We lease service equipment to hotels and want a delivery robot to offer with it. It takes orders from reception or the kitchen to the guest's door, rides the lifts alone and goes back to its dock.

1. We need 3,000 a year, at a factory cost of no more than 2,800 US dollars each.
2. It carries 10 kg in a closed, locked compartment of at least 12 litres, whose opening is no lower than 550 mm above the floor.
3. Its powered door opens within 3 seconds and never pushes a guest with more than 50 N.
4. It shares lifts with guests: no taller than 1,100 mm, and able to turn on the spot within a 600 mm circle. Empty mass is 50 kg at most.
5. It travels at 1.2 m/s and copes, loaded, with ramps of 1 in 8, sills of 8 mm and the 35 mm gap at a lift's door.
6. From full speed on the level it stops within 0.5 m, also when power fails, and then holds on the ramp. Staff must still be able to roll a dead robot away.
7. Touching something at creeping speed must stop it, without relying on software.
8. Loaded, it stays upright on a 10 degree slope in any direction. Guests will lean on its top and its screen with 200 N.
9. It runs 7 hours between charges at an average of 60 W, on 24 V. Our existing dock has two charging bars, 115 and 143 mm above the floor (29 V, 6 A), and an infrared beacon at 87 mm.
10. A drink spilt at the opening must not reach anything electrical.
11. The builder is a maker of light equipment in sheet metal and plastics. It has no welders, and stocks steel sheet in four thicknesses up to 4.76 mm.

---

**A round base that turns about its middle**

The 600 mm circle decides the layout. With the driven wheels at one end, say 170 mm from the centre of a 500 mm base, the far edge sweeps a radius of 420 mm. I therefore put two driven wheels on the centre line, 370 mm apart, with a pair of castors ahead and behind. The furthest point is then the bumper's nose, 265 mm from the centre: a 530 mm circle.

I take 40 kg as the empty mass, but work the drive with 54 kg loaded, for a margin, and with an 8 degree ramp. That asks 54 × 9.81 × sin 8° = 74 N. Bought 165 mm hub motors give 5 N m each, so 10 / 0.0825 = 121 N, and reach 1.2 m/s at 139 rpm. They need no gearbox. Their spring-applied brakes hold 4 N m each, or 97 N at the floor. This holds the ramp and, once they have fallen in, stops 54 kg from 1.2 m/s in 0.40 m. A pull knob above the scanner's slot lifts both brakes by Bowden cables when the power is gone.

**Six wheels on an uneven floor**

Fixed wheels would lose the floor at the foot of a ramp: with castors 148 mm from the axle, the tyre has to follow by 148 × tan 8° / 2 = 10.4 mm. So each motor sits on a trailing arm, with its pivot 95 mm ahead of the axle and 52 mm above the floor, and about 16 mm of travel up and 11 down. An extension spring pulls with 81 N at 86 mm from the pivot, which gives 73 N at the tyre; the wheel's own weight adds about 37 N. The tyres thus carry 220 N together, and the rest keeps the castors down. The low pivot adds 52/95 = 0.55 N of tyre load for every newton of push.

A 50 mm castor sinks 25 − √(25² − 20²) = 10 mm into a 40 mm gap, so gap and sill are one case. Loaded and from rest it asks about 150 N. The tyres then carry 300 N, so the grip needed is 0.5. Each motor gives 6.2 N m there, above its rating but well under its 12 N m peak. This holds only in the cruising direction, because the other way the arm's effect takes load off the tyres.

Two independent arms would let the tower lean easily, so one bar joins them and is their pivot too. A full round of 7.94 mm, about 241 mm between clamps, ties the wheels at 14 N/mm: with the body level, 8 mm under one wheel would unload the other. I mill the bar to a half round over 196 mm, which brings it to 3.1 N/mm. On a 10 mm sill the far tyre keeps 110 − 31 = 79 N. With the arms on opposite stops the bar sees 8,000 / 21.8 = 370 MPa of shear, which is why it is tempered 42CrMo4.

**One scanner, and a bumper that leads**

A second laser scanner would let the robot cruise either way, but the cost aim rules it out. The one scanner looks through a slot opposite the door and sees 243 degrees. So the robot cruises with its door trailing and docks door first. One depth camera looks out below the door, another down at the floor on the leading side; ultrasonic rangers fill in.

The skirt on the leading side is the bumper. It slides 17 mm on four sleeves, held out by two sprung switches. While the switches' line is closed, it keeps two transistors on, through which the drive relay and the brakes' relay are held. The stop thus waits for neither the controller nor the servo driver's own logic, though the driver's limit input gets the line too. Relay and brakes may take 0.08 s to fall in. From 0.2 m/s the loaded robot would need 1.5 + 16 + 11.1 = 28.6 mm, so it creeps at 0.12 m/s: 1.5 mm to open a switch, 9.6 mm until the brakes hold and 4 mm to stop, or 15.1 mm in all.

**A door that stays inside the tower**

A side-hinged door would swing into the guest. One that drops needs 263 mm below the sill, across the front camera's window. I make the door a sector of a drum, 190.5 mm in radius, which turns 106 degrees round the bin. It hangs from a hub on two 6001 bearings above the bin's roof.

A worm gearmotor drives the hub through a 3:1 toothed belt. At 48 degrees a second the stroke takes 2.2 s. On a ramp the door's weight asks only about 0.2 N m. The door's top edge can catch a finger close to the cap, only 117 mm from the axis, where 7.5 N m would press with 7.5 / 0.117 = 64 N. The current limit therefore caps the torque at 4.5 N m, which is 4.5 / 0.117 = 38 N there and 4.5 / 0.19 = 24 N at the upright edge. The worm can't be driven back, so it is the lock as well, and saves a separate latch and its wiring.

The bin sits above drive and electronics, which puts the sill at 655 mm. Some 80 mm of depth below the sill at 550 cm², and 213 mm above it at 450 cm², make about 14 litres. The moving door has no seal, so a rib inside the shell drips into a gutter below the door's slot, and a 12 mm hose drains that under the robot.

**A frame without welds**

Laser-cut plates are stacked on tapped aluminium posts and on four slotted uprights, all screwed. The castor and bottom plates are 4.76 mm, the deck 3.04, most other sheet 2.28 and the battery bridge 1.52. One castor plate serves both ends. Where 2.28 mm sheet would hold barely three turns of an M4 thread, it mostly gets a clinch nut. Covers are injection moulded, since 3,000 a year carries the moulds: ABS for the tower, PC-ABS for the skirts, which get the knocks, and tinted PC for the door. Seams run down the sides, so each half draws off its core; four small slides form the bumper's slots.

The open door sweeps the left of the tower, so the top cap can stand only on three legs on the right and rear, and on the door's fixed spindle in the middle.

**Wiring, assembly, service**

Two risers climb the rear posts, in the scanner's blind sector and clear of the door. Motor leads have slack for the suspension. The stop button drops the drive relay and the brakes but leaves the computers on.

The build goes upward: axle, castors, battery bridge, deck, tower, door drive, then skirts, light band and shells. The 24 V, 20 Ah pack leaves through a hatch below. Once the side strips are pulled off, the rear shell comes off by itself for the fuses and the door motor's pulley, whose set screw frees a dead door.

**Check against the brief**

1. Volume: the processes suit it. Cost: not costed; the single scanner, the self-locking door drive and the shared castor plate serve it. A priced list of parts and labour must be set against the 2,800 dollars before release.
2. Volume and height met: about 14 litres, sill at 655 mm. The bin is laid out for 10 kg, which a load test has yet to show. The lock is to be tested: a hard pull on the door might make the belt skip, and then it needs a latch of its own.
3. Time met by calculation: 2.2 s. Force to be tested: at the current limit it is 24 N at the door's upright edge and 38 N along its top edge, close to the cap, to which the motor's momentum adds. Whether a stiff door still moves at that limit has to be tested too.
4. Met: 964 mm high, 530 mm circle, or 590 mm with the wider stance named below. Mass is estimated at 40 kg, to which that stance and a larger pack add; to be weighed.
5. Speed and ramp met by calculation. Sill and gap to be tested, and only bumper first: the controller must never take the robot across them door first, but turn it round inside the lift.
6. Stop to be tested: 0.40 m, given a grip of 0.58 (97 N on 167 N of tyre load), which leaves relay and brakes 0.1 / 1.2 = 0.08 s to fall in. Holding on the ramp is met by calculation: 97 N against 74 N, at a grip of 74 / (220 − 0.55 × 74) = 0.41 when its bumper points downhill, less than the stop needs. Down a ramp the brakes alone need over a metre from full speed, so the controller must hold it to 0.5 m/s there. On 8 degrees it gains 0.11 m/s and runs 0.04 m while they fall in, and then stops at (97 − 74) / 54 = 0.43 m/s² in 0.61² / 0.86 = 0.43 m. The hand release is to be tested.
7. To be tested in the cruising direction: the stop needs no software, but does rest on relay and brakes that fall in within 0.08 s. A robot that still touches something has to be pushed free with the release button held. Missed toward the dock, sideways and above the skirt, where nothing gives. Pressure-sensitive strips must cover those places, set behind the charging contacts' noses where the dock would press them, and must join the bumper's line. How thick they have to be is still to be worked out: the robot runs on for 9.6 + 4 = 13.6 mm after a switch has opened, so strips that give less ask for a slower creep.
8. Slope to be tested: inward castors stand 133 mm from the centre, against a centre of mass near 340 mm high, so about 21 degrees fore and aft, less some 5 of rocking on the springs; sideways I estimate 16. Leaning is missed if all 200 N push level, and otherwise to be tested after the change named below; the screen's straps see about 42 MPa, and their steel yields at 235.
9. Met with a new pack: 480 Wh / 60 W = 8 hours; missed once it has lost more than an eighth of its capacity. The pack must grow to 25 Ah: at four fifths that still gives 0.8 × 25 × 24 / 60 = 8 hours, but it needs a larger bay, for which the wider stance makes room. Contacts and receiver stand at the dock's heights.
10. To be tested with water.
11. Met: nothing is welded, and all steel sheet is of the four stock thicknesses, 1.52 to 4.76 mm.

The soft bar has its price: about 50 N sideways at the top is estimated to lift the far tyre. As guests lean there with 200 N, it could tip: wheels and castors must stand 30 mm further out, which leaves 5 mm to the 600 mm circle, and the arms must droop 14 mm instead of 11, as a ramp's foot then takes (148 + 30) × tan 8° / 2 = 12.5 mm. Even then the empty robot tips at 40 × 9.81 × 0.163 / 0.95 = 67 N from front or back and 40 × 9.81 × 0.215 / 0.95 = 89 N sideways at most, and 50 kg on the circle's very edge would at 155 N, so the buyer must settle before release how much of the 200 N can push level. The wheel bearings have only their own lips as seals.

The model that follows doesn't have the strips, the wider stance or the larger pack and its bay yet. I hold back its release for the strips and the stance; the pack can come later, but its bay can't.

design.py (build123d, millimetres) builds the pieces and their assembly, and ends with product, the parts list, where each made piece names the folder of its shop programs. Its other words: bodies: what moves as one, the first standing still; joins: how the copies of a body hold; joints: a tree, each at 0 in the pose drawn; stops: copies that meet at the end of a range; couples: gears, screws, belts and cables; followers: pushed along until they touch; rolls: how it runs on the floor; springs: their two ends; cables: drawn only; order: each copy with the way it comes from, and how far; show: about six seconds of the product at work; along: threaded on before the wire is fixed; carries: the load of its use; yearly: how many are made in a year; spec: the ratings, loads, sizes and flows of such a product; drives: what moves each axis; tools: tool points with their payload; harnesses: wires and cables with their ends, holds and runs, cut to length. Part 1 of 5:

FILE: design.py
"""Hotel delivery robot: a round base on two sprung hub motors and four castors, and a tower whose bin shuts by a revolving door.

The door faces -y and is called the front. Azimuths count from there toward +x. The robot docks front first and cruises toward +y.
"""
import functools
import math

from build123d import *


# Skin
WALL = 3
SEAM = 0.3  # between neighbouring covers
LAP = 3  # half lap along the side seams
SKIRT_PROFILE = [(219, 10), (226, 30), (240, 80), (249, 150), (250, 195), (248, 230), (246, 250)]  # radius, height
TOWER_PROFILE = [(250, 236), (244, 259), (232, 310), (219, 400), (210, 520), (208, 650), (209, 800), (211, 940)]
SKIRT_Z, BAND_Z, TOWER_Z, SILL_Z, COLLAR_Z = 29, 233, 259, 655, 904
BEVEL_LINE = [(-262, 300), (-196, 433), (-157, 550), (-131, 655), (-119, 780), (-112, 845), (-76, 888), (0, COLLAR_Z)]  # y, z: round the shield and up the cheeks
CHEEK_LINE = [(-127, SILL_Z + 1), (-121, 790)]  # the cheeks step back at the sill, and leave a ledge
NAPE_LINE = [(0, COLLAR_Z), (90, 897), (150, 868), (185, 826), (215, 782), (262, 710)]
SHIELD_R, HEAD_R = 196, 203
BEVEL_BLEND = 3  # where bevel, cheeks and nape meet the tower's skin
WINDOW_HALF, WINDOW_TOP_HALF, WINDOW_Z, WINDOW_TIP_Z, WINDOW_TOP_Z = 77, 62, 437, 480, 494
BAND_R, BAND_TOP_R, BAND_INNER_R = 248, 244, 232
BAND_SCREW_R, BAND_SCREW_AZIMUTH = 219, 55
LED_Z, LED_ARC, LED_LEAD_AZIMUTH = (BAND_Z + 8, BAND_Z + 20), 176, 103
SKIRT_SCREW, LUG = (22, 210), 2.5
STRIP_Z, STRIP_LENGTH, STRIP_WIDTH, STRIP_RISE = 625, 340, 36, 4.5
COVER_Z, COVER_LENGTH, COVER_WIDTH, COVER_RISE = 120, 110, 22, 1.6  # over each of the skirt's seams
COVER_DIP_Y, COVER_DIP_R = -75, 12  # its free half dips toward the bumper, on an arc about this y that is so much wider than the skirt
SEAM_SCREW_Y, SEAM_SCREW_Z = 9, (600, 680, 760)  # a row through each shell on either side
PEG_D, PEG_HOLE, PEG_Z = 3.4, 6, (478, 778)  # a side strip's pegs push into rubber grommets
RAIL_X, RAIL_WIDTH = 204, 32
SHELL_BOSS_X, SHELL_BOSS_Y = 150, -136  # a driver reaches them from behind, outside the posts
SLOT_Z, SLOT_HEIGHT, SLOT_END_R = 294, 30, 10  # the scanner's slot
SLOT_PLAN = [(270, 18), (200, 18), (175, 58), (40, 138)]  # its back wall leaves the scanner 243 degrees
SLOT_SCREW_X = 214
SCANNER_Y = 165
BROW_Y, BROW_Z, BROW_TILT = 187, 884, 28  # the groove from which the rear camera looks down
BROW_OPENING, BROW_RISE = (90, 16), 11  # leaves the camera 87 by 58 degrees
TWIN_Z, TWIN_PITCH, TWIN_EARS, TWIN_Y = 828, 22, 56, 188
PANEL_Y, STOP_Z, RELEASE_Z, POWER_Z = 195, 705, 664, 630
SONAR_Z, SONAR_D, RECEIVER_Z, SENSOR_EARS = 178, 12, 87, 30
CONTACT_Z, CONTACT_WIDTH, CONTACT_HEIGHT, CONTACT_WINDOW = (143, 115), 34, 8, 43  # a nose swings sideways as it gives
SONAR_Y = 234  # the face that a skirt's sonar is screwed to

# Bumper. The rear skirt leads in travel, hangs from the deck alone, and slides into the front skirt
# From a creep of 0.12 m/s the loaded robot takes 1.5 to open a switch, 9.6 for the 80 ms of relay and brakes, and 4 to stop at 1.8 m/s2.
BUMPER_STROKE = 17  # to its buffers; the nose stands as far ahead of the light band
BUMPER_INSET, BUMPER_CENTRE, BUMPER_EDGE = 5, 20, -3  # it has the skirt's profile less the inset, about this y, and straight wings up to this y
BUMPER_SONAR_Y = SONAR_Y + BUMPER_CENTRE - BUMPER_INSET
LEDGE_R, LEDGE_CENTRE, LEDGE_GAP, LEDGE_FALL = 240, 6, 2, 3  # a ledge shuts its top, this far under the band, and falls outward by so many degrees
BUMPER_GUIDES = [(214, 56), (60, 208)]  # on either side; each is a stack of its own, in which the lug has 1.1 to 1.5 of play
BUMPER_SLEEVE, GLIDE_WASHER, LARGE_WASHER = (8, 4.3, 5), (16, 8.2, 1), (16, 4.3, 1.2)  # outside, bore, height
BUMPER_LUG, BUMPER_SLOT = (24, 11, 2.9), (9, 20)  # width, length ahead of the guide, greatest thickness on the washer; the slot's width and travel
BUMPER_AT, BUMPER_BRACKET_Y, BUMPER_SCREW = (92, 228, 150), 198, (7, 185)  # where two sprung switches hold it out with 16 N, against 4 N of friction
BUMPER_BUFFER_Z, BUMPER_RIB = 100, (16, 2.4)

# Top cap
CAP_Z, CAP_TILT, DOME_R, CAP_EDGE = 948, 7, 1500, 6
NOTCH_R, NOTCH_AZIMUTH, NOTCH_END = 117, 47, (172, -110)
SCREEN_Y, PLINTH_Z, SCREEN_TILT = 82, 961, 3
PLINTH, SCREEN_OPENING, SCREEN = (206, 136), (160, 94), (172, 108, 14)  # 7 inch panel, 154 x 86 active
MIC_Y, MIC_R = -48, 35
SPEAKER_X, SPEAKER_Y, SPEAKER_PITCH = 138, 65, 5
STRAP_X, STRAP_Y = 95, (45, 122)
CAP_BOSS_R, CAP_BOSS_AZIMUTHS = 184, (100, 130, 155)
CAP_GAP = 1.2  # the cap stands on the frame, and its seam takes up the scatter of the shells' height
CAP_POST_Z, LATCH_SCREW_X, LATCH_SLIDE = 926, 10.5, 6.5  # the cap's middle stands on the door's fixed spindle, and slides back to hook under its head

# Door
DOOR_R, DOOR_WALL, DOOR_DRAFT = 190.5, 3.5, 0.6
DOOR_Z, DOOR_TOP_Z, DOOR_SHOULDER, DOOR_HALF = 567, 918, 40, 57
DOOR_INNER_R, DOOR_SCREW_R, DOOR_SCREW_AZIMUTHS = 80, 95, (-45, -15, 15, 45)
DOOR_TRAVEL = 106

# Chassis and tower frame
HEAVY, DECK, SHEET, THIN = 4.76, 3.04, 2.28, 1.52  # stock sheet
BOTTOM_Z, BOTTOM_R = 37, 217  # the bottom plate's top
CASTOR_HEIGHT, CASTOR_X, CASTOR_Y, CASTOR_HOLES = 70, 96, 148, 32  # as far out as they can swivel inside the skirt
CASTOR_TRAIL, CASTOR_WHEEL, CASTOR_WIDTH, CASTOR_WELL = 15, 50, 36, 96
CASTOR_PLATE_R, CASTOR_PLATE_Y = 226, 90
POST_D, POST_LENGTH = 19.05, 149
BASE_POST, NOSE_SPACER_Y, TOWER_POST, UPRIGHT = (168, 105), 203, (124, 62), (150, 65)
CASTOR_PLATE_TOP = CASTOR_HEIGHT + HEAVY
DECK_Z = CASTOR_PLATE_TOP + POST_LENGTH
DECK_TOP, DECK_R = DECK_Z + DECK, 236
WHEEL_WELL = 170
FOOT_PLATE_Z = DECK_TOP + POST_LENGTH
FOOT_TOP = FOOT_PLATE_Z + SHEET
UPRIGHT_SIDE, UPRIGHT_LENGTH = 20, 488
BIN_POST, BIN_POST_D, BIN_POST_LENGTH = (150, 90), 12.7, 182  # they carry the load and set the bin plate's height
BIN_PLATE_Z = FOOT_TOP + BIN_POST_LENGTH
BIN_Z = BIN_PLATE_Z + SHEET
ROOF_Z = FOOT_TOP + UPRIGHT_LENGTH
ROOF_TOP, ROOF_R = ROOF_Z + SHEET, 178
TAB_DROP = 16  # from a plate's underside to the screw in its tab
BATTERY, BATTERY_Z, BATTERY_PLAY, BRIDGE_SCREW = (120, 176, 135), BOTTOM_Z - HEAVY, 0.5, (73, 50)
HATCH_SCREW, PLUG_WELL = (72, 74), (48, 42)  # the pack drops out below; the well gives room for fingers on its plug
SHELF_HALF, SHELF_Z, SHELF_SCREW = 88, 171, (101, 35)
BRACKET_SCREW_Y = (-4, -18)

# Drive wheels and their suspension
# Each wheel trails on an arm whose pivot is 52 high and 95 ahead, so the tyres gain 0.55 N of load for each N that they push.
# Loaded and from rest, a 10 mm sill or a 40 mm lift gap asks 150 N of them at 300 N: a grip of 0.5. Both are crossed bumper first.
# A torsion bar is the pivot of both arms, and steadies the tower sideways. Its half-round waist is soft, so that one wheel rides over a sill while the other keeps its grip.
WHEEL_D, TYRE_WIDTH, TRACK = 165, 45, 370
AXLE_D, AXLE_FLAT, AXLE_END = 15, 6.5, -77
BRAKE_D, BRAKE_END = 76, -44  # 4 N m a wheel is 97 N at the floor; loaded, an 8 degree ramp asks 74 N
ARM_X, ARM_WIDTH, PIVOT_Y, PIVOT_Z = 130, 19.05, 95, 52
ARM_BUMP, ARM_DROOP = 10, 6.5  # degrees: 16 up and 11 down, where the foot and the crest of an 8 degree ramp take 10.4; the droop also limits how far the body can rock on a slope
ARM_HEAD, ARM_TAIL, ARM_CORNER = 23, 15, 2  # half lengths of the faces that the two clamps are screwed to
ARM_JIG_HOLES = [(30, -4), (56, -21)]  # y, z from the axle: the arm is held by them for milling and tapping
ARM_FOOT = 1 - AXLE_FLAT  # from the axle's middle: the clamp stays 1 short of the arm, and so squeezes
CLAMP, CLAMP_SCREW_Y, CLAMP_ACCESS, CLAMP_THREAD = (ARM_WIDTH, 42, 9.525), 14, 8, 17  # a key reaches its screws through the bottom plate
BAR_D, BAR_LENGTH, BAR_FLAT, BAR_FLAT_LENGTH = 7.938, 310, 3.2, 20.5
WAIST_LENGTH, WAIST_BLEND = 196, 6.35  # between the inner pivot blocks: it ties the wheels together at 3.1 N/mm
BAR_CLAMP, BAR_SCREW_Y, BAR_SQUEEZE = (ARM_WIDTH, 30, 7.938), 9, 0.5
BLOCK, BLOCK_NOSE, BLOCK_SCREW_Y, BLOCK_THREAD = (12.7, 40, 25.4), 9, (-11, -25), 13  # on either side of each arm; y counts from the bar
BUSH, BUSH_FLANGE, BUSH_PLAY = (10, 8, 10), (15, 1), 0.2  # outside, bore, length; in a seat of 10 H7
BLOCK_OFFSET = (ARM_WIDTH + BLOCK[0]) / 2 + BUSH_FLANGE[1] + BUSH_PLAY
STOP_WASHER, STOP_WASHER_D, STOP_WASHER_BORE, STOP_WASHER_Y = 6, 24, 10, 45
STOP_POST, STOP_POST_FLATS, STOP_POST_STUD, STOP_POST_Y = 90, 10, 12, 18
SPRING_WIRE, SPRING_D, SPRING_COILS, SPRING_FREE = 2, 16, 35, 96  # 1.7 N/mm, and 81 N as fitted: at rest the tyres carry 220 N
ANCHOR_Y, ANCHOR_D, ANCHOR_NECK, ANCHOR_HEIGHT, ANCHOR_STUD = -150, 8, 5, 15, 6  # a spring pulls from a post on the arm to one on the front castor plate
BUFFER_D, BUFFER_HEIGHT, BUFFER_STUD = 15, 15, 10

# Hand release. One knob pulls the cam levers of both brakes by Bowden cables, with about 60 N, so that a robot without power can be rolled
LEVER_PLANE, LEVER_PLATE, LEVER_HUB, LEVER_R = -36, 3, 60, 55  # the plane counts from the middle of the tyre
LEVER_ANGLE, CABLE_STOP_ANGLE, CABLE_STOP = -12, 18, 10  # up from the way of travel
KNOB_Y, KNOB_Z, KNOB_TAB = 210, 352, 40  # on a tab of the foot plate, so that the rear shell comes off over it
KNOB_D, KNOB_HOLE, KNOB_BARREL, KNOB_COLLAR, KNOB_REACH, KNOB_TRAVEL = 24, 26, (16, 45), 16, 36, 15
SHEATH_D, BOWDEN_D, BOWDEN_AT = 5, 1.5, (150, 34)

# Bin and door drive
BIN_HALF, BIN_R, BIN_BACK, BIN_HEIGHT, BIN_MOUTH_Y = 134, 176, 60, 303, -112
BIN_SCREW, BIN_MIDDLE = (100, 62), (0, -38)
TRAY_HEIGHT, TRAY_WALL, TRAY_FOOT = 17, 2, 4
SEALING_WASHER = (9, 4.1, 1)
SPINDLE_D, SPINDLE_SHOULDER, SPINDLE_FLANGE, SPINDLE_SCREW_R = 12, 16, (44, 4), 16
SPINDLE_POST, SPINDLE_NECK, SPINDLE_HEAD = 11.5, (5, 2.65), (8, 2.5)
BEARING_D, BEARING_WIDTH, BEARING_SPAN = 28, 8, 28  # 6001
HUB_D, HUB_BORE, HUB_LENGTH, HUB_FLANGE, HUB_SPIGOT, HUB_SCREW_R = 36, 24, 42, (62, 6), (34, 2), 25
HUB_SEAT, OUTER_SEAT, INNER_SEAT = HUB_D - 0.04, BEARING_D - 0.02, SPINDLE_D - 0.01  # f7, N7, g6: only the turning rings are pressed
CARRIER_Z = DOOR_TOP_Z - DOOR_WALL - SHEET
HUB_Z = CARRIER_Z - HUB_LENGTH
FLAG_R, FLAG_AZIMUTH, FLAG_WIDTH = 57.5, 100, 24
FLAG_COVER = 1  # a beam breaks this far before the stop, which is 3.3 at the door's edge
STOP_BRACKET, STOP_BRACKET_SCREW, DOOR_BUFFER_Z = (26, 33, 36), (-11, 11), 25
GUARD_WALL, GUARD_GAP, GUARD_LUG, GUARD_SCREWS, ROOF_SETBACK = 2.8, 2.5, (14, 20), [(-125, -80), (0, -104), (125, -80)], 5
SILL_LIP_R = 183.5
GUTTER_R, GUTTER_DEPTH, GUTTER_HALF, GUTTER_WALL, GUTTER_LUG, GUTTER_SCREW = (164, 192), 45, 49.5, 2, 3, (157, 30)  # under the door's slot
GUTTER_FALL, SPIGOT_AZIMUTH, SPIGOT_LENGTH, SPIGOT_BORE = 4, -42, 18, 9  # its floor falls to a spigot
HOSE_D, HOSE_BORE, HOSE_HOLE, HOSE_CLIP = 15, 12, 18, (0.8, 8)
DRAIN_AT, HOSE_BEND_Z, HOSE_BEND_R = (-151, -119), 350, 60  # the hose ends under the robot, clear of boards, pack and wheels
DRIP_R, DRIP_Y, DRIP_Z = 188, -146, 563.5
BELT_PITCH, BELT_TEETH, DOOR_TEETH, MOTOR_TEETH, MOTOR_Y = 3, 105, 60, 20, 95.6  # GT3 3M
MOTOR_SLIDE = (-5, 1.5)  # in, to get the belt over the flanges, and out, to tighten it
PULLEY_Z = ROOF_TOP + 2
ROLLER_D, ROLLER_BORE, ROLLER_HEIGHT, ROLLER_AZIMUTHS = 15, 6.1, 9.6, (53, -53, -98, -135)
DOOR_PLAY = 1.5  # the door hangs free between rollers and track, which only catch it when it is pushed
ROLLER_R = DOOR_R - DOOR_WALL - DOOR_PLAY - ROLLER_D / 2
TRACK_R, TRACK_AZIMUTH, TRACK_ARC = DOOR_R + DOOR_PLAY, -108, 110

# Units and boards
DRIVER_AT, DRIVER, DRIVER_SCREW = (0, 142), (128, 80, 30), (70, 26)
COMPUTER_AT, COMPUTER, COMPUTER_SCREW = (0, 145), (150, 100, 40), (55, 35)
ROUTER_AT, ROUTER = (-10, -10), (60, 84, 26)
RADIO_AT, RADIO = (0, 130), (80, 50, 22)
SCANNER, SCANNER_SCREW = (56, 56, 42), (34, 20)
FAN_AT, FAN_SCREW = (-66, 122), (16, 16)
DROP_SENSOR_AT, DROP_SENSOR = (48, 196), (18, 14, 10)  # for creeping only: at speed, the rear camera sees a stair's edge from 580 ahead, and the brakes need 400
SWITCH_CASE, SWITCH_BUSH, SWITCH_PLUNGER, SWITCH_TRAVEL = (14, 14, 18), (8, 18), (5, 22), 20  # the bumper's switches, as set by their nuts: 1 in
SWITCH_BACK = SWITCH_PLUNGER[1] + SWITCH_BUSH[1] + SWITCH_CASE[2]
CAMERA_Y, CAMERA_Z, CAMERA, CAMERA_HOLES, CAMERA_FOOT = -156, 467, (90, 25, 25), 45, (22, -132)
HOLDER_Y, HOLDER_WALL, HOLDER_SCREWS = -222, 3, [(-22, -209), (62, -209)]
HOLDER_RIB, HOLDER_RIB_PITCH, HOLDER_GUSSET = (2, 6), 23, (13, 35)  # a rib's thickness and depth; its gusset's depth and height
CONTACT_STRIP, CONTACT_NOSE_Y, CONTACT_SCREW_X = 0.76, -252, (57, 67)
CONTACT_FULCRUM_X, CONTACT_TAB_X, CONTACT_TAB = 42, 77.2, 17
LAMP_Y, LAMP = -90, (56, 10, 5)
AERIAL_AT, AERIAL = (-90, 85), (30, 50, 12)
CABLE_WAYS = {"Deck edging": ((210, 144), 15, DECK, DECK_Z, [(0, 0)]), "Slot edging": ((110, 32), 15, DECK, DECK_Z, [(0, -197)]),  # by their lining: size, corner, sheet, its height, places
              "Foot edging": ((216, 150), 15, SHEET, FOOT_PLATE_Z, [(0, 0)]), "Riser edging": ((46, 40), 10, SHEET, BIN_PLATE_Z, [(-112, 88), (112, 88)]),
              "Roof edging": ((70, 42), 12, SHEET, ROOF_Z, [(65, 90)]), "Lamp grommet": ((14, 14), 7, SHEET, ROOF_Z, [(LAMP[0] / 2 + 14, LAMP_Y + 5)]),
              "Battery grommet": ((25, 25), 12.5, HEAVY, CASTOR_HEIGHT, [(0, -130)]),
              "Drain grommet": ((HOSE_HOLE, HOSE_HOLE), HOSE_HOLE / 2, DECK, DECK_Z, [DRAIN_AT]), "Bowden grommet": ((12, 12), 6, DECK, DECK_Z, [(-BOWDEN_AT[0], BOWDEN_AT[1]), BOWDEN_AT])}
BOARD, BOARD_CORNER, BOARD_HOLE, STANDOFF = 1.6, 3, 3.2, 8
BOARDS = {"Power board": ((-55, -127, DECK_TOP), (140, 90)), "Motion board": ((75, -122, DECK_TOP), (100, 80)), "Door board": ((0, 118, BIN_Z), (100, 60))}  # middle, size


UP = (Align.CENTER, Align.CENTER, Align.MIN)
DOWN = (Align.CENTER, Align.CENTER, Align.MAX)
FRONT, REAR = -1, 1


def tan(degrees):
    return math.tan(math.radians(degrees))


def polar(radius, azimuth):
    return radius * math.sin(math.radians(azimuth)), -radius * math.cos(math.radians(azimuth))


def pair(x, *rest):
    return [(-x, *rest), (x, *rest)]


def four(x, y, centre=(0, 0)):
    return [(centre[0] + i * x, centre[1] + j * y) for i in (-1, 1) for j in (-1, 1)]


def upright_at(y):
    """The plane at y with x and z as its axes; it faces the front."""
    return Plane.XZ.offset(-y)


def spun(profile, inset, side):
    """The solid of revolution that lies inset inside a profile."""
    points = [(-side * (r - inset), z) for r, z in profile]
    with BuildPart() as solid:
        with BuildSketch(Plane.YZ):
            with BuildLine():
                Spline(*points)
                Polyline(points[-1], (0, points[-1][1]), (0, points[0][1]), points[0])
            make_face()
        revolve(axis=Axis.Z)
    return solid.part


def tower_radius(z):
    curve = Edge.make_spline([Vector(r, h) for r, h in TOWER_PROFILE])
    return curve.find_intersection_points(Axis((0, z, 0), (1, 0, 0)))[0].X


def across(points):
    """A side view's polygon (y, z), drawn out over the robot's whole width."""
    with BuildPart() as solid:
        with BuildSketch(Plane.YZ):
            Polygon(*points, align=None)
        extrude(amount=330, both=True)
    return solid.part


def slab(y0, y1, z0=0, z1=1000):
    return across([(y0, z0), (y1, z0), (y1, z1), (y0, z1)])


@functools.cache
def jacket_side(inset):
    """What the side view leaves of the tower: all under the bevel and nape lines."""
    with BuildPart() as solid:
        with BuildSketch(Plane.YZ):
            with BuildLine():
                ends = []
                for line, ways in ((BEVEL_LINE, [(1, 1.8), (1, 0)]), (NAPE_LINE, [(1, 0), (1, -1.5)])):
                    curve = Spline(*line, tangents=ways, mode=Mode.PRIVATE)
                    points = [curve @ (k / 40) + (curve % (k / 40)).cross(Vector(0, 0, inset)) for k in range(41)]
                    Spline(*points, tangents=ways)
                    ends += [points[0], points[-1]]
                Polyline(ends[-1], (ends[-1].X, 200), (ends[0].X, 200), ends[0])
            make_face()
            cheek = [(y + inset, z - inset) for y, z in CHEEK_LINE]
            Polygon(*cheek, *[(y - 20, z) for y, z in cheek[::-1]], align=None, mode=Mode.SUBTRACT)
        extrude(amount=300, both=True)
    return solid.part


@functools.cache
def jacket(inset, side):
    with BuildPart() as solid:
        add(spun(TOWER_PROFILE, inset, side) & jacket_side(inset))
        if inset < WALL / 2:
            rim = solid.faces().filter_by(GeomType.REVOLUTION).edges()
            fillet([edge for edge in rim if abs((edge @ 0.5).X) > 1 and edge.length > 20], BEVEL_BLEND - inset)
    return solid.part


def rebate(profile, side, top):
    """What a half shell loses at the seam: the other half, and its share of the half lap."""
    if side == FRONT:
        return [slab(-SEAM, 300), slab(-LAP - SEAM, 1, z1=top + SEAM) & spun(profile, WALL / 2, side)]
    return [slab(-300, -LAP), slab(-LAP - 1, 0) - spun(profile, WALL / 2 + 0.2, side), slab(-LAP - 1, 0, z0=top)]


def boss(length, screw):
    """A drafted boss for a thread-forming screw: its seat lies at z = 0, its root below."""
    with BuildPart() as solid:
        Cone(screw + 0.2 + length * tan(0.75), screw + 0.2, length, align=DOWN)
    return solid.part


def pilot(depth, screw):
    with BuildPart() as solid:
        Cone(0.4 * screw - depth * tan(0.5) * (depth > 12), 0.4 * screw + 0.01, depth, align=DOWN)
    return solid.part


def facing(point, way, x_dir=None):
    """The place whose z points along way."""
    return Plane(point, x_dir=x_dir or ((0, 1, 0) if way[0] else (1, 0, 0)), z_dir=way).location


def slotted_lug(reach, heel=6, half=8):
    """A lug from z = 0 up, rooted toward +y. Its slot for an M4 screw at the origin opens toward -y, the way the core leaves."""
    with BuildPart() as lug:
        with BuildSketch() as plan:
            Polygon((-half, -6), (half, -6), (half + reach * tan(5), reach), (-half - reach * tan(5), reach), align=None)
            fillet(plan.vertices().sort_by(Axis.Y)[:2], 3)
            Circle(2.2, mode=Mode.SUBTRACT)
            Polygon((-2.2, 0), (-2.35, -7), (2.35, -7), (2.2, 0), align=None, mode=Mode.SUBTRACT)
        extrude(amount=2 * LUG, both=True)
        add(across([(y, (heel - y) * tan(0.6)) for y in (-7, reach)] + [(y, LUG + (y - 2) * tan(0.6)) for y in (reach, -7)]), mode=Mode.INTERSECT)
    return lug.part


def sonar_seat(y, side):
    """The two bosses that a skirt's sonar is screwed to, and what is cut away for its screws and its transducer."""
    ears = [facing(p, (0, -side, 0)) for p in pair(SENSOR_EARS / 2, side * y, SONAR_Z)]
    return [at * boss(14, 2.9) for at in ears], [at * pilot(12, 2.9) for at in ears] + [facing((0, side * y, SONAR_Z), (0, side, 0)) * Solid.make_cylinder(SONAR_D / 2 + 0.25, 30)]


def make_front_skirt():
    bosses, bores = sonar_seat(SONAR_Y, FRONT)
    seats = pair(*polar(BAND_SCREW_R, BAND_SCREW_AZIMUTH), DECK_TOP) + pair(SKIRT_SCREW[0], -SKIRT_SCREW[1], BOTTOM_Z - HEAVY - LUG)
    with BuildPart() as lugs:
        with Locations(*[Location(p, (0, 0, 180)) for p in seats]):
            add(slotted_lug(70))
        add(spun(SKIRT_PROFILE, 1, FRONT), mode=Mode.INTERSECT)
    with BuildPart() as skirt:
        add(spun(SKIRT_PROFILE, 0, FRONT))
        add(spun(SKIRT_PROFILE, WALL, FRONT), mode=Mode.SUBTRACT)
        add(lugs.part)
        add(slab(-300, 0, SKIRT_Z, BAND_Z), mode=Mode.INTERSECT)
        add(bosses)
        add(bores, mode=Mode.SUBTRACT)
        with BuildSketch(upright_at(-230)):
            with Locations(*[(0, z) for z in CONTACT_Z]):
                RectangleRounded(CONTACT_WINDOW, CONTACT_HEIGHT + 2, 2)
            with Locations((0, RECEIVER_Z)):
                SlotOverall(15, 7)
        extrude(amount=30, mode=Mode.SUBTRACT)
    return skirt.part


@functools.cache
def bumper_body(inset):
    """What lies inset inside the bumper's skin: a half round, and two wings that open by 1 degree of draft."""
    points = [(r - BUMPER_INSET - inset, z) for r, z in SKIRT_PROFILE]
    axis = Axis((0, BUMPER_CENTRE, 0), (0, 0, 1))
    with BuildPart() as body:
        with BuildSketch(Plane(axis.position, x_dir=(*polar(1, 91), 0), z_dir=(*polar(1, 1), 0))):
            with BuildLine():
                Spline(*points)
                Polyline(points[-1], (0, points[-1][1]), (0, points[0][1]), points[0])
            make_face()
        revolve(axis=axis, revolution_arc=178)
        for end in body.faces().sort_by(Axis.Y)[:2]:
            extrude(end, amount=2 * BUMPER_CENTRE)
        with Locations((0, 0, points[0][1])):
            Box(20, 3 * BUMPER_CENTRE, points[-1][1] - points[0][1], align=UP)
    return body.part


def under_ledge(depth):
    """All that lies more than depth under the bumper's top, a flat cone whose apex stands over the wings' ends."""
    apex = BAND_Z - LEDGE_GAP - depth + BAND_R * tan(LEDGE_FALL)
    with BuildPart() as solid:
        with BuildSketch(Plane.YZ):
            with Locations((BUMPER_EDGE - 1, 0)):
                Polygon((0, -100), (0, apex), (-500, apex - 500 * tan(LEDGE_FALL)), (-500, -100), align=None)
        revolve(axis=Axis((0, BUMPER_EDGE - 1, 0), (0, 0, 1)))
    return solid.part


def floating_lug(reach):
    """A lug of the bumper, rooted toward +y. The origin is the middle of the washer that it glides on."""
    (width, tip, thickness), heel = BUMPER_LUG, GLIDE_WASHER[0] / 2 + BUMPER_STROKE
    with BuildPart() as lug:
        with BuildSketch() as plan:
            Polygon(*pair(width / 2, -tip), *pair(width / 2 + reach * tan(1), reach)[::-1], align=None)
            fillet(plan.vertices().sort_by(Axis.Y)[:2], 6)
        extrude(amount=2 * thickness, both=True)
        add(across([(y, (heel - y) * tan(0.6)) for y in (-tip - 1, reach)] + [(y, thickness + (y - heel) * tan(0.6)) for y in (reach, -tip - 1)]), mode=Mode.INTERSECT)
    return lug.part


GUIDES = [p for guide in BUMPER_GUIDES for p in pair(*guide)]


def bumper_slots():
    """As drawn, the sleeves stand at the slots' front ends."""
    width, travel = BUMPER_SLOT
    with BuildSketch() as slots:
        with Locations(*[(x, y + travel / 2) for x, y in GUIDES]):
            SlotOverall(BUMPER_SLEEVE[0] + travel, width, rotation=90)
    return slots.sketch


def make_rear_skirt():
    bosses, bores = sonar_seat(BUMPER_SONAR_Y, REAR)
    with BuildPart() as inside:
        add(under_ledge(-1) - under_ledge(WALL))
        with Locations(Location((0, LEDGE_CENTRE, 0), (0, 0, -90))):
            Cylinder(LEDGE_R, 300, align=UP, mode=Mode.SUBTRACT)
        add(slab(-600, 2 * BUMPER_CENTRE), mode=Mode.SUBTRACT)
        with Locations(*[(x, y, DECK_TOP + GLIDE_WASHER[2]) for x, y in GUIDES]):
            add(floating_lug(110))
        for y, z in (BUMPER_AT[1:], (BUMPER_BRACKET_Y + BUFFER_HEIGHT + BUMPER_STROKE, BUMPER_BUFFER_Z)):  # crossed ribs meet the switches' plungers and the buffers
            with BuildSketch(upright_at(y + 22)):
                with Locations(*pair(BUMPER_AT[0], z)):
                    Rectangle(*BUMPER_RIB)
                    Rectangle(*BUMPER_RIB[::-1])
            extrude(amount=22, taper=0.6)
        add(bumper_body(1), mode=Mode.INTERSECT)
    with BuildPart() as skirt:
        add(bumper_body(0) & slab(BUMPER_EDGE, 300, SKIRT_Z, BAND_Z))
        add(bumper_body(WALL), mode=Mode.SUBTRACT)
        add([inside.part, *bosses])
        add(under_ledge(0), mode=Mode.INTERSECT)
        add(bores, mode=Mode.SUBTRACT)
        extrude(Pos(0, 0, DECK_TOP) * bumper_slots(), amount=BAND_Z - DECK_TOP, mode=Mode.SUBTRACT)
        with BuildSketch(upright_at(270)):  # air inlet for driver and computer
            with Locations((0, 115)):
                with GridLocations(0, 10, 1, 5):
                    SlotOverall(50, 3.5)
        extrude(amount=30, mode=Mode.SUBTRACT)
    return skirt.part


def lead_notches():
    """Where the LED strip's leads pass the band's inner wall."""
    with BuildPart() as notches:
        with BuildSketch(Plane.XY.offset(BAND_Z)):
            with Locations(*[Location(polar(BAND_INNER_R + 1, a), a) for a, in pair(LED_LEAD_AZIMUTH)]):
                Rectangle(12, 8)
        extrude(amount=LED_Z[1] + 1 - BAND_Z, taper=2)
    return notches.part


def make_light_band():
    lean = (BAND_R - BAND_TOP_R) / (TOWER_Z - BAND_Z)
    web, lip = TOWER_Z - WALL, BAND_TOP_R - WALL - 1.2
    with BuildPart() as band:
        with BuildSketch(Plane.XZ):
            Polygon((BAND_R, BAND_Z), (BAND_TOP_R, TOWER_Z), (lip, TOWER_Z), (lip - 0.5, TOWER_Z + 3), (lip - 2, TOWER_Z + 3), (lip - 2.2, TOWER_Z),  # the lip centres the shells
                    (BAND_INNER_R, TOWER_Z), (BAND_INNER_R - 0.5, BAND_Z), (BAND_INNER_R + 2.3, BAND_Z), (BAND_INNER_R + WALL, web),
                    (BAND_TOP_R - WALL + lean * WALL, web), (BAND_R - WALL, BAND_Z), align=None)
        revolve(axis=Axis.Z, revolution_arc=180)
        with BuildSketch(Plane.XY.offset(BAND_Z)):
            with PolarLocations(BAND_SCREW_R, 2, 90 - BAND_SCREW_AZIMUTH, 4 * BAND_SCREW_AZIMUTH):
                Circle(8)
                Rectangle(BAND_INNER_R - BAND_SCREW_R + 1, 16, align=(Align.MIN, Align.CENTER))
        extrude(amount=WALL)
        with Locations(*pair(*polar(BAND_SCREW_R, 180 - BAND_SCREW_AZIMUTH), DECK_TOP + LUG)):
            Cone(5.5, 5.7, BAND_Z - DECK_TOP - LUG, align=UP)
            Cone(2.25, 2.4, 10, align=UP, mode=Mode.SUBTRACT)
        add(lead_notches(), mode=Mode.SUBTRACT)
        add(slab(-1, SEAM / 2), mode=Mode.SUBTRACT)
    return band.part


def window_outline(grow):
    with BuildSketch() as outline:
        with BuildLine():
            ThreePointArc((-WINDOW_HALF, WINDOW_TIP_Z), (0, WINDOW_Z), (WINDOW_HALF, WINDOW_TIP_Z))
            Polyline((WINDOW_HALF, WINDOW_TIP_Z), (WINDOW_TOP_HALF, WINDOW_TOP_Z), (-WINDOW_TOP_HALF, WINDOW_TOP_Z), (-WINDOW_HALF, WINDOW_TIP_Z))
        make_face()
        fillet(outline.vertices().sort_by(Axis.Y)[-2:], 20)
        fillet([v for v in outline.vertices() if abs(v.X) > WINDOW_HALF - 1], 4)
        if grow:
            offset(amount=grow)
    return outline.sketch


def seam_pads(side):
    """Flats inside a tower shell, where it lies on the seam rails."""
    with BuildPart() as pads:
        with BuildSketch(*[Plane.XY.offset(z) for z in SEAM_SCREW_Z]):
            Polygon(*[(RAIL_X + 0.2, -side * 5), (RAIL_X + 9, -side * 5), (RAIL_X + 9, side * 50), (RAIL_X - 0.6, side * 50), (RAIL_X, side * RAIL_WIDTH / 2)][::side], align=None)
            mirror(about=Plane.YZ)
        extrude(amount=7, both=True)
        add(spun(TOWER_PROFILE, 2.4, side), mode=Mode.INTERSECT)
    return pads.part


def seam_holes(side):
    """Diameter and place of the holes that are drilled along a shell's seams, for its screws and the side strips' grommets."""
    return [(d, p) for d, heights in ((CLEAR[4], SEAM_SCREW_Z), (PEG_HOLE, PEG_Z)) for z in heights for p in pair(tower_radius(z), side * SEAM_SCREW_Y, z)]


def drilled_shell(moulding, side):
    with BuildPart() as shell:
        add(moulding)
        for diameter in (CLEAR[4], PEG_HOLE):
            with Locations(*[p for d, p in seam_holes(side) if d == diameter]):
                Cone(diameter / 2, diameter / 2 + 0.01, 12, rotation=(0, 90, 0), mode=Mode.SUBTRACT)
    return shell.part


def drip_rib():
    """Inside the shield: what runs down from the door's slot drops off it into the gutter."""
    with BuildPart() as rib:
        with BuildSketch(Plane.XY.offset(DRIP_Z)):
            Circle(SHIELD_R - 2)
            with Locations((0, DRIP_Y)):
                Rectangle(258, 12)
            Circle(DRIP_R, mode=Mode.SUBTRACT)
        extrude(amount=2, both=True)
        add(across([(DRIP_Y, DRIP_Z - 0.6), (DRIP_Y, DRIP_Z + 0.6), (-SHIELD_R, DRIP_Z + 1.1), (-SHIELD_R, DRIP_Z - 1.1)]), mode=Mode.INTERSECT)
    return rib.part


@functools.cache
def front_shell_moulding():
    with BuildPart() as shell:
        add(jacket(0, FRONT))
        with Locations(Location((0, 0, SILL_Z), (0, 0, 90))):
            Cylinder(SHIELD_R, 300, align=DOWN)
        add(jacket(WALL, FRONT), mode=Mode.SUBTRACT)
        Cylinder(SHIELD_R - WALL, 1000, rotation=(0, 0, 90), align=UP, mode=Mode.SUBTRACT)
        add([seam_pads(FRONT), drip_rib()])
        for cut in (slab(-300, 300, 0, TOWER_Z), *rebate(TOWER_PROFILE, FRONT, COLLAR_Z - 8)):
            add(cut, mode=Mode.SUBTRACT)
        with BuildSketch(upright_at(-170)):
            add(window_outline(0))
        extrude(amount=40, mode=Mode.SUBTRACT)
        inside = tower_radius(FOOT_PLATE_Z - TAB_DROP) - WALL
        length = math.sqrt(inside ** 2 - SHELL_BOSS_X ** 2) + SHELL_BOSS_Y
        for p in pair(SHELL_BOSS_X, SHELL_BOSS_Y, FOOT_PLATE_Z - TAB_DROP):
            add(facing(p, (0, 1, 0)) * boss(length + 7, 4.2) & Solid.make_cylinder(inside + 1.5, 1000))
            add(facing(p, (0, 1, 0)) * pilot(length - 2, 4.2), mode=Mode.SUBTRACT)
    return shell.part


def make_front_shell():
    return drilled_shell(front_shell_moulding(), FRONT)


def make_sensor_window():
    with BuildPart() as window:
        for grow, inner, outer in ((-0.25, SHIELD_R - 4, SHIELD_R - 0.5), (4, SHIELD_R - 4.6, SHIELD_R - WALL - 0.05)):  # pane, and the flange that is bonded
            with BuildPart():
                with BuildSketch(upright_at(-160)):
                    add(window_outline(grow))
                extrude(amount=50)
                Cylinder(outer, 600, align=UP, mode=Mode.INTERSECT)
                Cylinder(inner, 600, align=UP, mode=Mode.SUBTRACT)
    return window.part


def scanner_slot(grow):
    back = SLOT_PLAN[0][1]
    with BuildPart() as slot:
        with BuildSketch(Plane.XY.offset(SLOT_Z)) as plan:
            Polygon(*[(-x, y) for x, y in SLOT_PLAN], *SLOT_PLAN[::-1], (SLOT_PLAN[0][0], 280), (-SLOT_PLAN[0][0], 280), align=None)
            fillet(plan.vertices(), 8)
            if grow:
                offset(amount=grow)
        extrude(amount=40, both=True)
        with BuildSketch(Plane.YZ) as view:
            Polygon(*[(y, SLOT_Z + up * (SLOT_HEIGHT / 2 + grow + (y - back) * tan(1))) for y, up in ((back - grow, -1), (300, -1), (300, 1), (back - grow, 1))], align=None)
            fillet(view.vertices().sort_by(Axis.X)[:2], SLOT_END_R + grow)
        extrude(amount=330, both=True, mode=Mode.INTERSECT)
    return slot.part


def over_nape(lift):
    """All above the rear shell's top edge, which runs parallel to the cap."""
    return across([(-20, COLLAR_Z + 3 + lift - 20 * tan(CAP_TILT)), (300, COLLAR_Z + 3 + lift + 300 * tan(CAP_TILT)), (300, 1100), (-20, 1100)])


def cap_lap(inset, depth):
    """The inner side of the half lap between cap and rear shell, down to depth under the shell's edge."""
    return Rot(0, 0, -90) * Solid.make_cylinder(HEAD_R - inset, 1000) & over_nape(-depth)


@functools.cache
def rear_body(inset):
    """The rear half's skin without the scanner's slot: jacket, head, camera groove and the buttons' recess."""
    apex = BROW_Y - inset / math.cos(math.radians(BROW_TILT))
    with BuildPart() as body:
        add(jacket(inset, REAR))
        with Locations(Location((0, 0, 770), (0, 0, -90))):
            Cylinder(HEAD_R - inset, 200, align=UP)
        add(across([(apex, BROW_Z), (apex + 22, BROW_Z - 22 / tan(BROW_TILT)), (apex + 22, BROW_Z + 22 / tan(BROW_TILT))]), mode=Mode.SUBTRACT)
        for y in (PANEL_Y - inset, PANEL_Y + 20):
            with BuildSketch(upright_at(y)):
                with Locations((0, (STOP_Z + POWER_Z) / 2)):
                    SlotCenterToCenter(STOP_Z - POWER_Z, 48 + 2.1 * inset + 2 * (y - PANEL_Y) * tan(20), rotation=90)
        loft(ruled=True, mode=Mode.SUBTRACT)
    return body.part


BROW = facing((0, BROW_Y + BROW_RISE * tan(BROW_TILT), BROW_Z + BROW_RISE), (0, 1, -tan(BROW_TILT)))  # the middle of the rear camera's opening


@functools.cache
def rear_shell_moulding():
    with BuildPart() as shell:
        add(rear_body(0))
        add(scanner_slot(0), mode=Mode.SUBTRACT)
        add(rear_body(WALL) - scanner_slot(WALL), mode=Mode.SUBTRACT)
        add(seam_pads(REAR))
        for cut in (slab(-300, 300, 0, TOWER_Z), *rebate(TOWER_PROFILE, REAR, COLLAR_Z - 8), over_nape(0)):
            add(cut, mode=Mode.SUBTRACT)
        add(cap_lap(WALL / 2 + 0.1, LAP + CAP_GAP), mode=Mode.SUBTRACT)
        with BuildSketch(Plane.XY.offset(SLOT_Z + SLOT_HEIGHT / 2)):  # the scanner's head comes in from the front
            with BuildLine():
                ThreePointArc((-27, SCANNER_Y + 1), (0, SCANNER_Y + 27), (27, SCANNER_Y + 1))
                Polyline((27, SCANNER_Y + 1), (29, SCANNER_Y - 50), (-29, SCANNER_Y - 50), (-27, SCANNER_Y + 1))
            make_face()
        extrude(amount=-45, mode=Mode.SUBTRACT)
        with BuildSketch(upright_at(215)):
            with Locations((0, STOP_Z), (0, RELEASE_Z), (0, POWER_Z)):
                Circle(8.1)  # 16 mm panel devices
            with Locations(*pair(TWIN_PITCH / 2, TWIN_Z)):
                Circle(SONAR_D / 2 + 0.25)
            with Locations((0, BROW.position.Z)):
                SlotOverall(*BROW_OPENING)
        extrude(amount=35, mode=Mode.SUBTRACT)
        with BuildSketch(upright_at(KNOB_Y)):
            with Locations((0, KNOB_Z)):
                Circle(KNOB_HOLE / 2)
        extrude(amount=-KNOB_REACH, mode=Mode.SUBTRACT)
        with BuildSketch(upright_at(SLOT_PLAN[0][1] + 1)):
            with Locations(*pair(SLOT_SCREW_X, SLOT_Z)):
                Circle(2.25)
        extrude(amount=WALL + 2, mode=Mode.SUBTRACT)
        with Locations(*[facing(p, (0, -1, 0)) for p in pair(TWIN_EARS / 2, TWIN_Y, TWIN_Z)]):
            add(boss(11.5, 2.9))
            add(pilot(9.5, 2.9), mode=Mode.SUBTRACT)
    return shell.part


def make_rear_shell():
    return drilled_shell(rear_shell_moulding(), REAR)


def flanks(x, z, length, width, lean):
    """The leaning sides of an upright strip that is width wide at x."""
    with BuildPart() as body:
        for out in (-12, 17):
            with BuildSketch(Plane.YZ.offset(x + out)):
                with Locations((0, z)):
                    SlotCenterToCenter(length - width, width - 2 * out * tan(lean), rotation=90)
        loft(ruled=True)
    return body.part


def strip_flanks(inset):
    return flanks(208, STRIP_Z, STRIP_LENGTH - 2 * inset, STRIP_WIDTH - 2 * inset, 15)


def cover_skin(rise):
    """At the seam, all that lies less than rise over the face that the cover follows."""
    with BuildPart() as body:
        with Locations((240, 0, COVER_Z)):
            Box(100, 100, 2 * COVER_Z - 40)
        add(spun(SKIRT_PROFILE, -rise, FRONT), mode=Mode.INTERSECT)
        with Locations((0, COVER_DIP_Y)):
            add(spun(SKIRT_PROFILE, -rise - COVER_DIP_R, FRONT), mode=Mode.INTERSECT)
    return body.part


def make_seam_cover():
    """Bonded to the front skirt; the bumper slides under its second half."""
    with BuildPart() as cover:
        add(flanks(243, COVER_Z, COVER_LENGTH, COVER_WIDTH, 2) & cover_skin(COVER_RISE))
        add(cover_skin(0.05), mode=Mode.SUBTRACT)
    return cover.part


def make_left_seam_cover():
    with BuildPart() as cover:
        add(make_seam_cover())
        mirror(about=Plane.YZ, mode=Mode.REPLACE)
    return cover.part


PEG_AT = [facing((math.sqrt(tower_radius(z) ** 2 - y ** 2), y, z), (1, 0, 0)) for z in PEG_Z for y, in pair(SEAM_SCREW_Y)]


def strip_pegs():
    with BuildPart() as pegs:
        with Locations(*[at * Pos(0, 0, -WALL - 1.5) for at in PEG_AT]):
            Cone(PEG_D / 2 - (WALL + STRIP_RISE) * tan(0.6), PEG_D / 2, WALL + STRIP_RISE, align=UP)
        chamfer([face.edge() for face in pegs.faces().filter_by(Axis.X) if face.normal_at().X < 0], 0.6)
    return pegs.part


def make_side_strip():
    with BuildPart() as strip:
        add(strip_flanks(0) & spun(TOWER_PROFILE, -STRIP_RISE, FRONT))
        add(strip_flanks(3) & spun(TOWER_PROFILE, 2 - STRIP_RISE, FRONT), mode=Mode.SUBTRACT)  # room for the seam's screw heads
        add(spun(TOWER_PROFILE, -0.05, FRONT), mode=Mode.SUBTRACT)
        add(strip_pegs())
    return strip.part


DOME_CENTRE = (Pos(0, 0, CAP_Z) * Rot(CAP_TILT, 0, 0) * Pos(0, 0, -DOME_R)).position
PLINTH_TOP = Pos(0, SCREEN_Y, PLINTH_Z) * Rot(SCREEN_TILT, 0, 0)
GASKET, SCREEN_SEAT = 1, 2.85  # foam over the screen and rubber under it, as squeezed
SCREEN_AT = PLINTH_TOP * Pos(0, 0, -WALL - GASKET)


def on_dome(x, y, depth=0):
    """The place on the cap's dome over (x, y), or depth under it, with z along its normal."""
    way = Vector(x, y - DOME_CENTRE.Y, math.sqrt((DOME_R - depth) ** 2 - x ** 2 - (y - DOME_CENTRE.Y) ** 2))
    return Plane(DOME_CENTRE + way, x_dir=Vector(0, 1, 0).cross(way), z_dir=way).location


def cap_seat(azimuth):
    """Where a boss of the cap stands on a leg of the roof plate."""
    x, y = polar(CAP_BOSS_R, azimuth)
    return x, y, round(on_dome(x, y, WALL).position.Z - 14)


def strap_z(y):
    """The top of the screen's strap at y."""
    return PLINTH_Z + (y - SCREEN_Y) * tan(SCREEN_TILT) - (WALL + GASKET + SCREEN[2] + SCREEN_SEAT)


@functools.cache
def door_body(inset):
    """The drum that the door is a sector of."""
    with BuildPart() as drum:
        with BuildSketch(Plane.YZ) as section:
            Polygon((0, DOOR_Z - 50), (DOOR_R - inset + 50 * tan(DOOR_DRAFT), DOOR_Z - 50),
                    (DOOR_R - inset - (DOOR_TOP_Z - inset - DOOR_Z) * tan(DOOR_DRAFT), DOOR_TOP_Z - inset), (0, DOOR_TOP_Z - inset), align=None)
            fillet(section.vertices().group_by(Axis.Y)[-1].sort_by(Axis.X)[-1], DOOR_SHOULDER - inset)
        revolve(axis=Axis.Z)
    return drum.part


def door_sector():
    with BuildPart() as sector:
        for z, y in ((DOOR_Z, 2), (DOOR_TOP_Z + 1, -2)):  # the edges lean for draft behind the cheeks
            with BuildSketch(Plane.XY.offset(z)):
                with Locations((0, y)):
                    Polygon((0, 0), polar(400, -DOOR_HALF), polar(400, DOOR_HALF), align=None)
        loft(ruled=True)
    return sector.part


def make_door():
    with BuildPart() as door:
        add(door_body(0))
        add(door_body(DOOR_WALL), mode=Mode.SUBTRACT)
        add(door_sector(), mode=Mode.INTERSECT)
        Cylinder(DOOR_INNER_R, 1000, align=UP, mode=Mode.SUBTRACT)
        with Locations(*[(*polar(DOOR_SCREW_R, a), DOOR_TOP_Z) for a in DOOR_SCREW_AZIMUTHS]):
            Hole(2.25)
    return door.part


def door_notch():
    """What the door's opening takes from the top, in plan."""
    corner = polar(NOTCH_R, NOTCH_AZIMUTH)
    with BuildSketch() as notch:
        Polygon((0, 0), (-corner[0], corner[1]), (-2 * NOTCH_END[0] + corner[0], 2 * NOTCH_END[1] - corner[1]), (0, -400),
                (2 * NOTCH_END[0] - corner[0], 2 * NOTCH_END[1] - corner[1]), corner, align=None)
        Circle(NOTCH_R, mode=Mode.SUBTRACT)
    return notch.sketch

@functools.cache
def cap_body(inset):
    """The cap's skin, or what lies inset inside it: dome, notch for the door and the screen's plinth."""
    low = 820
    with BuildPart() as body:
        with BuildSketch(Plane.XY.offset(low)) as plan:
            Circle(HEAD_R)
            add(door_notch(), mode=Mode.SUBTRACT)
            fillet([v for v in plan.vertices() if v.Y < -50], 11)
            offset(amount=(COLLAR_Z - low) * tan(1.5) - inset)
        extrude(amount=150, taper=1.5)
        with Locations(Location(DOME_CENTRE, (0, 90, 0))):
            Sphere(DOME_R - inset, mode=Mode.INTERSECT)
        fillet(body.faces().filter_by(GeomType.SPHERE).edges(), CAP_EDGE - inset)
        with BuildSketch(Plane(PLINTH_TOP).offset(-20)):
            grow = 20 * tan(30) - inset / math.cos(math.radians(30))
            RectangleRounded(PLINTH[0] + 2 * grow, PLINTH[1] + 2 * grow, 12 + grow)
        extrude(amount=20 - inset, taper=30)
        fillet(body.faces().filter_by(GeomType.SPHERE).sort_by(SortBy.AREA)[-1].inner_wires()[0].edges(), 6 + inset)
        fillet(body.faces().filter_by(Plane(PLINTH_TOP)).edges(), 5 - inset)
    return body.part


def speaker_holes():
    """Through holes over each speaker, and the dimples in which their pattern runs out."""
    rise = SPEAKER_PITCH * math.sqrt(3) / 2
    grid = [(i * rise, (j + i % 2 / 2) * SPEAKER_PITCH) for i in range(-4, 6) for j in range(-10, 10)]
    holes = [(u, v) for u, v in grid if math.hypot(u, v) < 16]
    dimples = [(u, v) for u, v in grid if math.hypot(u, v) >= 16 and -14 < u < 14 - 0.4 * v]
    return [[p for u, v in group for p in pair(SPEAKER_X + u, SPEAKER_Y + v)] for group in (holes, dimples)]


def make_top_cap():
    holes, dimples = speaker_holes()
    with BuildPart() as inside:
        seats = pair(LATCH_SCREW_X, 0, CAP_POST_Z + SHEET) + [cap_seat(a) for a in CAP_BOSS_AZIMUTHS] + [p for y in STRAP_Y for p in pair(STRAP_X, y, strap_z(y))]
        with Locations(*[facing(p, (0, 0, -1)) for p in seats]):
            add(boss(40, 3.5))
            add(pilot(40, 3.5), mode=Mode.SUBTRACT)
        for x, y, radius in ((0, MIC_Y, MIC_R + 7), *pair(SPEAKER_X, SPEAKER_Y, 20)):  # rings on which microphone array and speakers are sealed
            with BuildPart():
                with Locations(on_dome(x, y, WALL + 2).position):
                    Cone(radius - 0.3, radius + 0.3, 30)
                    Cone(radius - 1.7, radius - 2.3, 30, mode=Mode.SUBTRACT)
                split(bisect_by=Plane(on_dome(x, y, WALL + 2)))
        add(cap_body(WALL - 0.5), mode=Mode.INTERSECT)
    with BuildPart() as cap:
        add(cap_body(0))
        add(cap_body(WALL), mode=Mode.SUBTRACT)
        for cut in (slab(-CAP_GAP, 300) - over_nape(CAP_GAP) - cap_lap(WALL / 2 + 0.4, LAP), jacket_side(-CAP_GAP), door_body(-3)):
            add(cut, mode=Mode.SUBTRACT)
        add(inside.part)
        with BuildSketch(Plane.XY.offset(PLINTH_Z)):
            with Locations((0, SCREEN_Y)):
                RectangleRounded(*SCREEN_OPENING, 1.5)
            with Locations((0, MIC_Y)):
                Circle(1.25)
                with PolarLocations(MIC_R, 6, 90):
                    Circle(1.25)
            with Locations(*holes):
                Circle(0.9)
        extrude(amount=35, both=True, mode=Mode.SUBTRACT)
        with Locations(*[on_dome(x, y, 0.7).position for x, y in dimples]):
            Cylinder(0.8, 3, align=UP, mode=Mode.SUBTRACT)
    return cap.part


# Where the screws go. All pieces from here on lie under the covers
CLEAR = {3: 3.4, 4: 4.5, 5: 5.5, 6: 6.6}  # ISO 273 medium
CLINCH = {3: 4.2, 4: 5.4}  # holes for self-clinching nuts, where the sheet would give under four turns and no lock nut follows
BASE_POSTS, TOWER_POSTS, BIN_POSTS, UPRIGHTS = four(*BASE_POST), four(*TOWER_POST), four(*BIN_POST), four(*UPRIGHT)
BLOCK_XS = [x + u for x, in pair(ARM_X) for u, in pair(BLOCK_OFFSET)]
BLOCK_SCREWS = [(x, PIVOT_Y + y) for x in BLOCK_XS for y in BLOCK_SCREW_Y]
STOP_POSTS, ANCHORS = pair(ARM_X, STOP_POST_Y), pair(ARM_X, ANCHOR_Y)
NOSE_SPACERS = [(0, -NOSE_SPACER_Y), (0, NOSE_SPACER_Y)]
CASTORS = four(CASTOR_X, CASTOR_Y)
CASTOR_SCREWS = [p for centre in CASTORS for p in four(CASTOR_HOLES / 2, CASTOR_HOLES / 2, centre)]
BAND_SCREWS = four(*polar(BAND_SCREW_R, BAND_SCREW_AZIMUTH))
BRACKET_SCREWS = [p for y in BRACKET_SCREW_Y for p in pair(SLOT_SCREW_X, y)]
DROP_SCREWS = [(x + u, y) for x, y in pair(*DROP_SENSOR_AT) for u, in pair(DROP_SENSOR[0] / 2 + 5)]
ROUTER_SCREWS = [(ROUTER_AT[0], ROUTER_AT[1] + v) for v, in pair(ROUTER[1] / 2 + 5)]
RADIO_SCREWS = pair(RADIO[0] / 2 + 5, RADIO_AT[1])
BUMPER_SCREWS = [(x + u, y) for x, in pair(BUMPER_AT[0]) for u, y in pair(*BUMPER_SCREW)]
GUTTER_SCREWS, SPIGOT_AT = pair(*polar(*GUTTER_SCREW)), polar(sum(GUTTER_R) / 2, SPIGOT_AZIMUTH)
RAIL_SCREWS = pair(150, 0) + pair(168, 0)
ROLLERS = [polar(ROLLER_R, a) for a in ROLLER_AZIMUTHS]
TRACK_SCREW_R, TRACK_SCREW_TURNS = TRACK_R + 6, (-50, 0, 50)
SPINDLE_SCREWS = [polar(SPINDLE_SCREW_R, a) for a in (0, 120, 240)]
HUB_SCREWS = [polar(HUB_SCREW_R, a) for a in (45, 135, 225, 315)]
DOOR_SCREWS = [polar(DOOR_SCREW_R, a) for a in DOOR_SCREW_AZIMUTHS]
GEARBOX_HOLES = four(24, 15, (-11, 0))
MOTOR_SCREWS = [(x, MOTOR_Y + y) for x, y in GEARBOX_HOLES if x < 0 or y > 0]  # the fourth hole lies under the belt
FLAG_ENDS = [(Rot(0, 0, FLAG_AZIMUTH - 90), 1), (Rot(0, 0, FLAG_AZIMUTH - DOOR_TRAVEL - 90), -1)]  # shut and open: the flag's place, and the way it arrives
END_SWITCH_R, END_SWITCH_EARS = FLAG_R + 0.4, 13
END_SWITCH_AT = [turn * Pos(END_SWITCH_R, way * (FLAG_WIDTH / 2 - FLAG_COVER), ROOF_TOP) for turn, way in FLAG_ENDS]
END_STOP_AT = [turn * Pos(FLAG_R, way * (FLAG_WIDTH / 2 + BUFFER_HEIGHT), ROOF_TOP) * Rot(0, 0, -90 * way) for turn, way in FLAG_ENDS]
STOP_FOOT_HOLES = [(STOP_BRACKET_SCREW[0], v) for v, in pair(STOP_BRACKET_SCREW[1])]
END_SWITCH_SCREWS = [tuple((at * Pos(*p)).position)[:2] for at in END_SWITCH_AT for p in pair(END_SWITCH_EARS, 0)]
END_STOP_SCREWS = [tuple((at * Pos(*p)).position)[:2] for at in END_STOP_AT for p in STOP_FOOT_HOLES]
HOLDER_HOLES = [(x, z) for z in CONTACT_Z for x in CONTACT_SCREW_X] + pair(SENSOR_EARS / 2, RECEIVER_Z)
FRONT_CAMERA = facing((0, CAMERA_Y, CAMERA_Z), (0, -1, 0))
REAR_CAMERA = BROW * Pos(0, 0.8, -5.5 - CAMERA[2]) * Rot(0, 0, 180)


def board_holes(name, placed=False):
    middle, (length, width) = BOARDS[name]
    return four(length / 2 - 5, width / 2 - 5, middle if placed else (0, 0))


def holes(*groups):
    """A sketch of round holes, from groups of (diameter, places). A tapped hole has its thread's diameter."""
    with BuildSketch() as sketch:
        for diameter, places in groups:
            with Locations(*places):
                Circle(diameter / 2)
    return sketch.sketch


def way_outline(name, grow=0):
    (length, width), corner = CABLE_WAYS[name][:2]
    with BuildSketch() as outline:
        if length == 2 * corner:
            Circle(corner + grow)
        else:
            RectangleRounded(length + 2 * grow, width + 2 * grow, corner + grow)
    return outline.sketch


def cable_ways(*names):
    return [Pos(*p) * way_outline(name) for name in names for p in CABLE_WAYS[name][-1]]


def folded(middle, thickness, width, radius=None):
    """A bent strip, width wide along y, whose middle runs through the points (x, z)."""
    with BuildPart() as strip:
        with BuildSketch(Plane.XZ):
            with BuildLine():
                FilletPolyline(*middle, radius=(radius or thickness) + thickness / 2)
            trace(line_width=thickness)
        extrude(amount=width / 2, both=True)
    return strip.part


def hatch_outline(width, grow, corner):
    with BuildSketch() as outline:
        Rectangle(width, BATTERY[1] + 2 * grow)
        Rectangle(PLUG_WELL[0] + 2 * grow, BATTERY[1] / 2 + PLUG_WELL[1] + grow, align=(Align.CENTER, Align.MAX))
        fillet(outline.vertices(), corner)
    return outline.sketch


def make_bottom_plate():
    with BuildPart() as plate:
        with BuildSketch() as outline:
            Circle(BOTTOM_R)
            with Locations(*pair(TRACK / 2 + 13, 0)):
                Rectangle(80, WHEEL_WELL, mode=Mode.SUBTRACT)
            with Locations(*pair(TRACK / 2, 0)):
                Rectangle(2 * (2 - BRAKE_END), BRAKE_D + 4, mode=Mode.SUBTRACT)  # for the brakes
            for x, y in CASTORS:
                SlotCenterPoint((1.2 * x, 1.2 * y), (x, y), CASTOR_WELL, mode=Mode.SUBTRACT)  # castor wells
            fillet([v for v in outline.vertices() if Vector(v).length > BOTTOM_R - 1 or abs(v.Y) < WHEEL_WELL / 2 + 1], 4)
            add(hatch_outline(BATTERY[0] + 2 * BATTERY_PLAY, BATTERY_PLAY, 2), mode=Mode.SUBTRACT)
            add(holes((CLEAR[6], BASE_POSTS + NOSE_SPACERS), (CLEAR[5], BLOCK_SCREWS), (4, pair(SKIRT_SCREW[0], -SKIRT_SCREW[1]) + four(*BRIDGE_SCREW) + four(*HATCH_SCREW)),
                      (14, pair(*DROP_SENSOR_AT)), (CLAMP_ACCESS, four(ARM_X, CLAMP_SCREW_Y)), (HOSE_HOLE, [DRAIN_AT])), mode=Mode.SUBTRACT)
        extrude(amount=HEAVY)
    return plate.part


def make_battery_hatch():
    with BuildPart() as hatch:
        with BuildSketch():
            add(hatch_outline(2 * HATCH_SCREW[0] + 18, 4, 6))
            add(holes((CLEAR[4], four(*HATCH_SCREW))), mode=Mode.SUBTRACT)
        extrude(amount=SHEET)
    return hatch.part


def make_castor_plate():
    """One plate serves both ends: it has the holes for the driver, drop sensors and bumper brackets behind, and for the dock holder, the springs, the drain and the battery's lead in front."""
    rear = lambda places: [(x, y) for x, y in places if y > 0]
    front = lambda places: [(-x, -y) for x, y in places]
    with BuildPart() as plate:
        with BuildSketch() as outline:
            Circle(CASTOR_PLATE_R)
            with Locations((0, CASTOR_PLATE_Y)):
                Rectangle(2 * BASE_POST[0] + 32, 200, align=(Align.CENTER, Align.MIN), mode=Mode.INTERSECT)
            fillet(outline.vertices(), 5)
            add([Rot(0, 0, 180) * way for way in cable_ways("Battery grommet")], mode=Mode.SUBTRACT)
            add(holes((CLEAR[6], rear(BASE_POSTS + NOSE_SPACERS)), (CLEAR[5], rear(CASTOR_SCREWS)), (10, pair(*DROP_SENSOR_AT)), (3, DROP_SCREWS),
                      (4, four(*DRIVER_SCREW, DRIVER_AT) + BUMPER_SCREWS + front(HOLDER_SCREWS)), (6, front(ANCHORS)), (HOSE_HOLE, front([DRAIN_AT]))), mode=Mode.SUBTRACT)
        extrude(amount=HEAVY)
    return plate.part


def make_spacer():
    with BuildPart() as spacer:
        Cylinder(POST_D / 2, CASTOR_HEIGHT - BOTTOM_Z, align=UP)
        chamfer(spacer.edges().filter_by(GeomType.CIRCLE), 0.5)
        Hole(CLEAR[6] / 2)
    return spacer.part


POST_THREAD, POST_DRILL = 16, 22
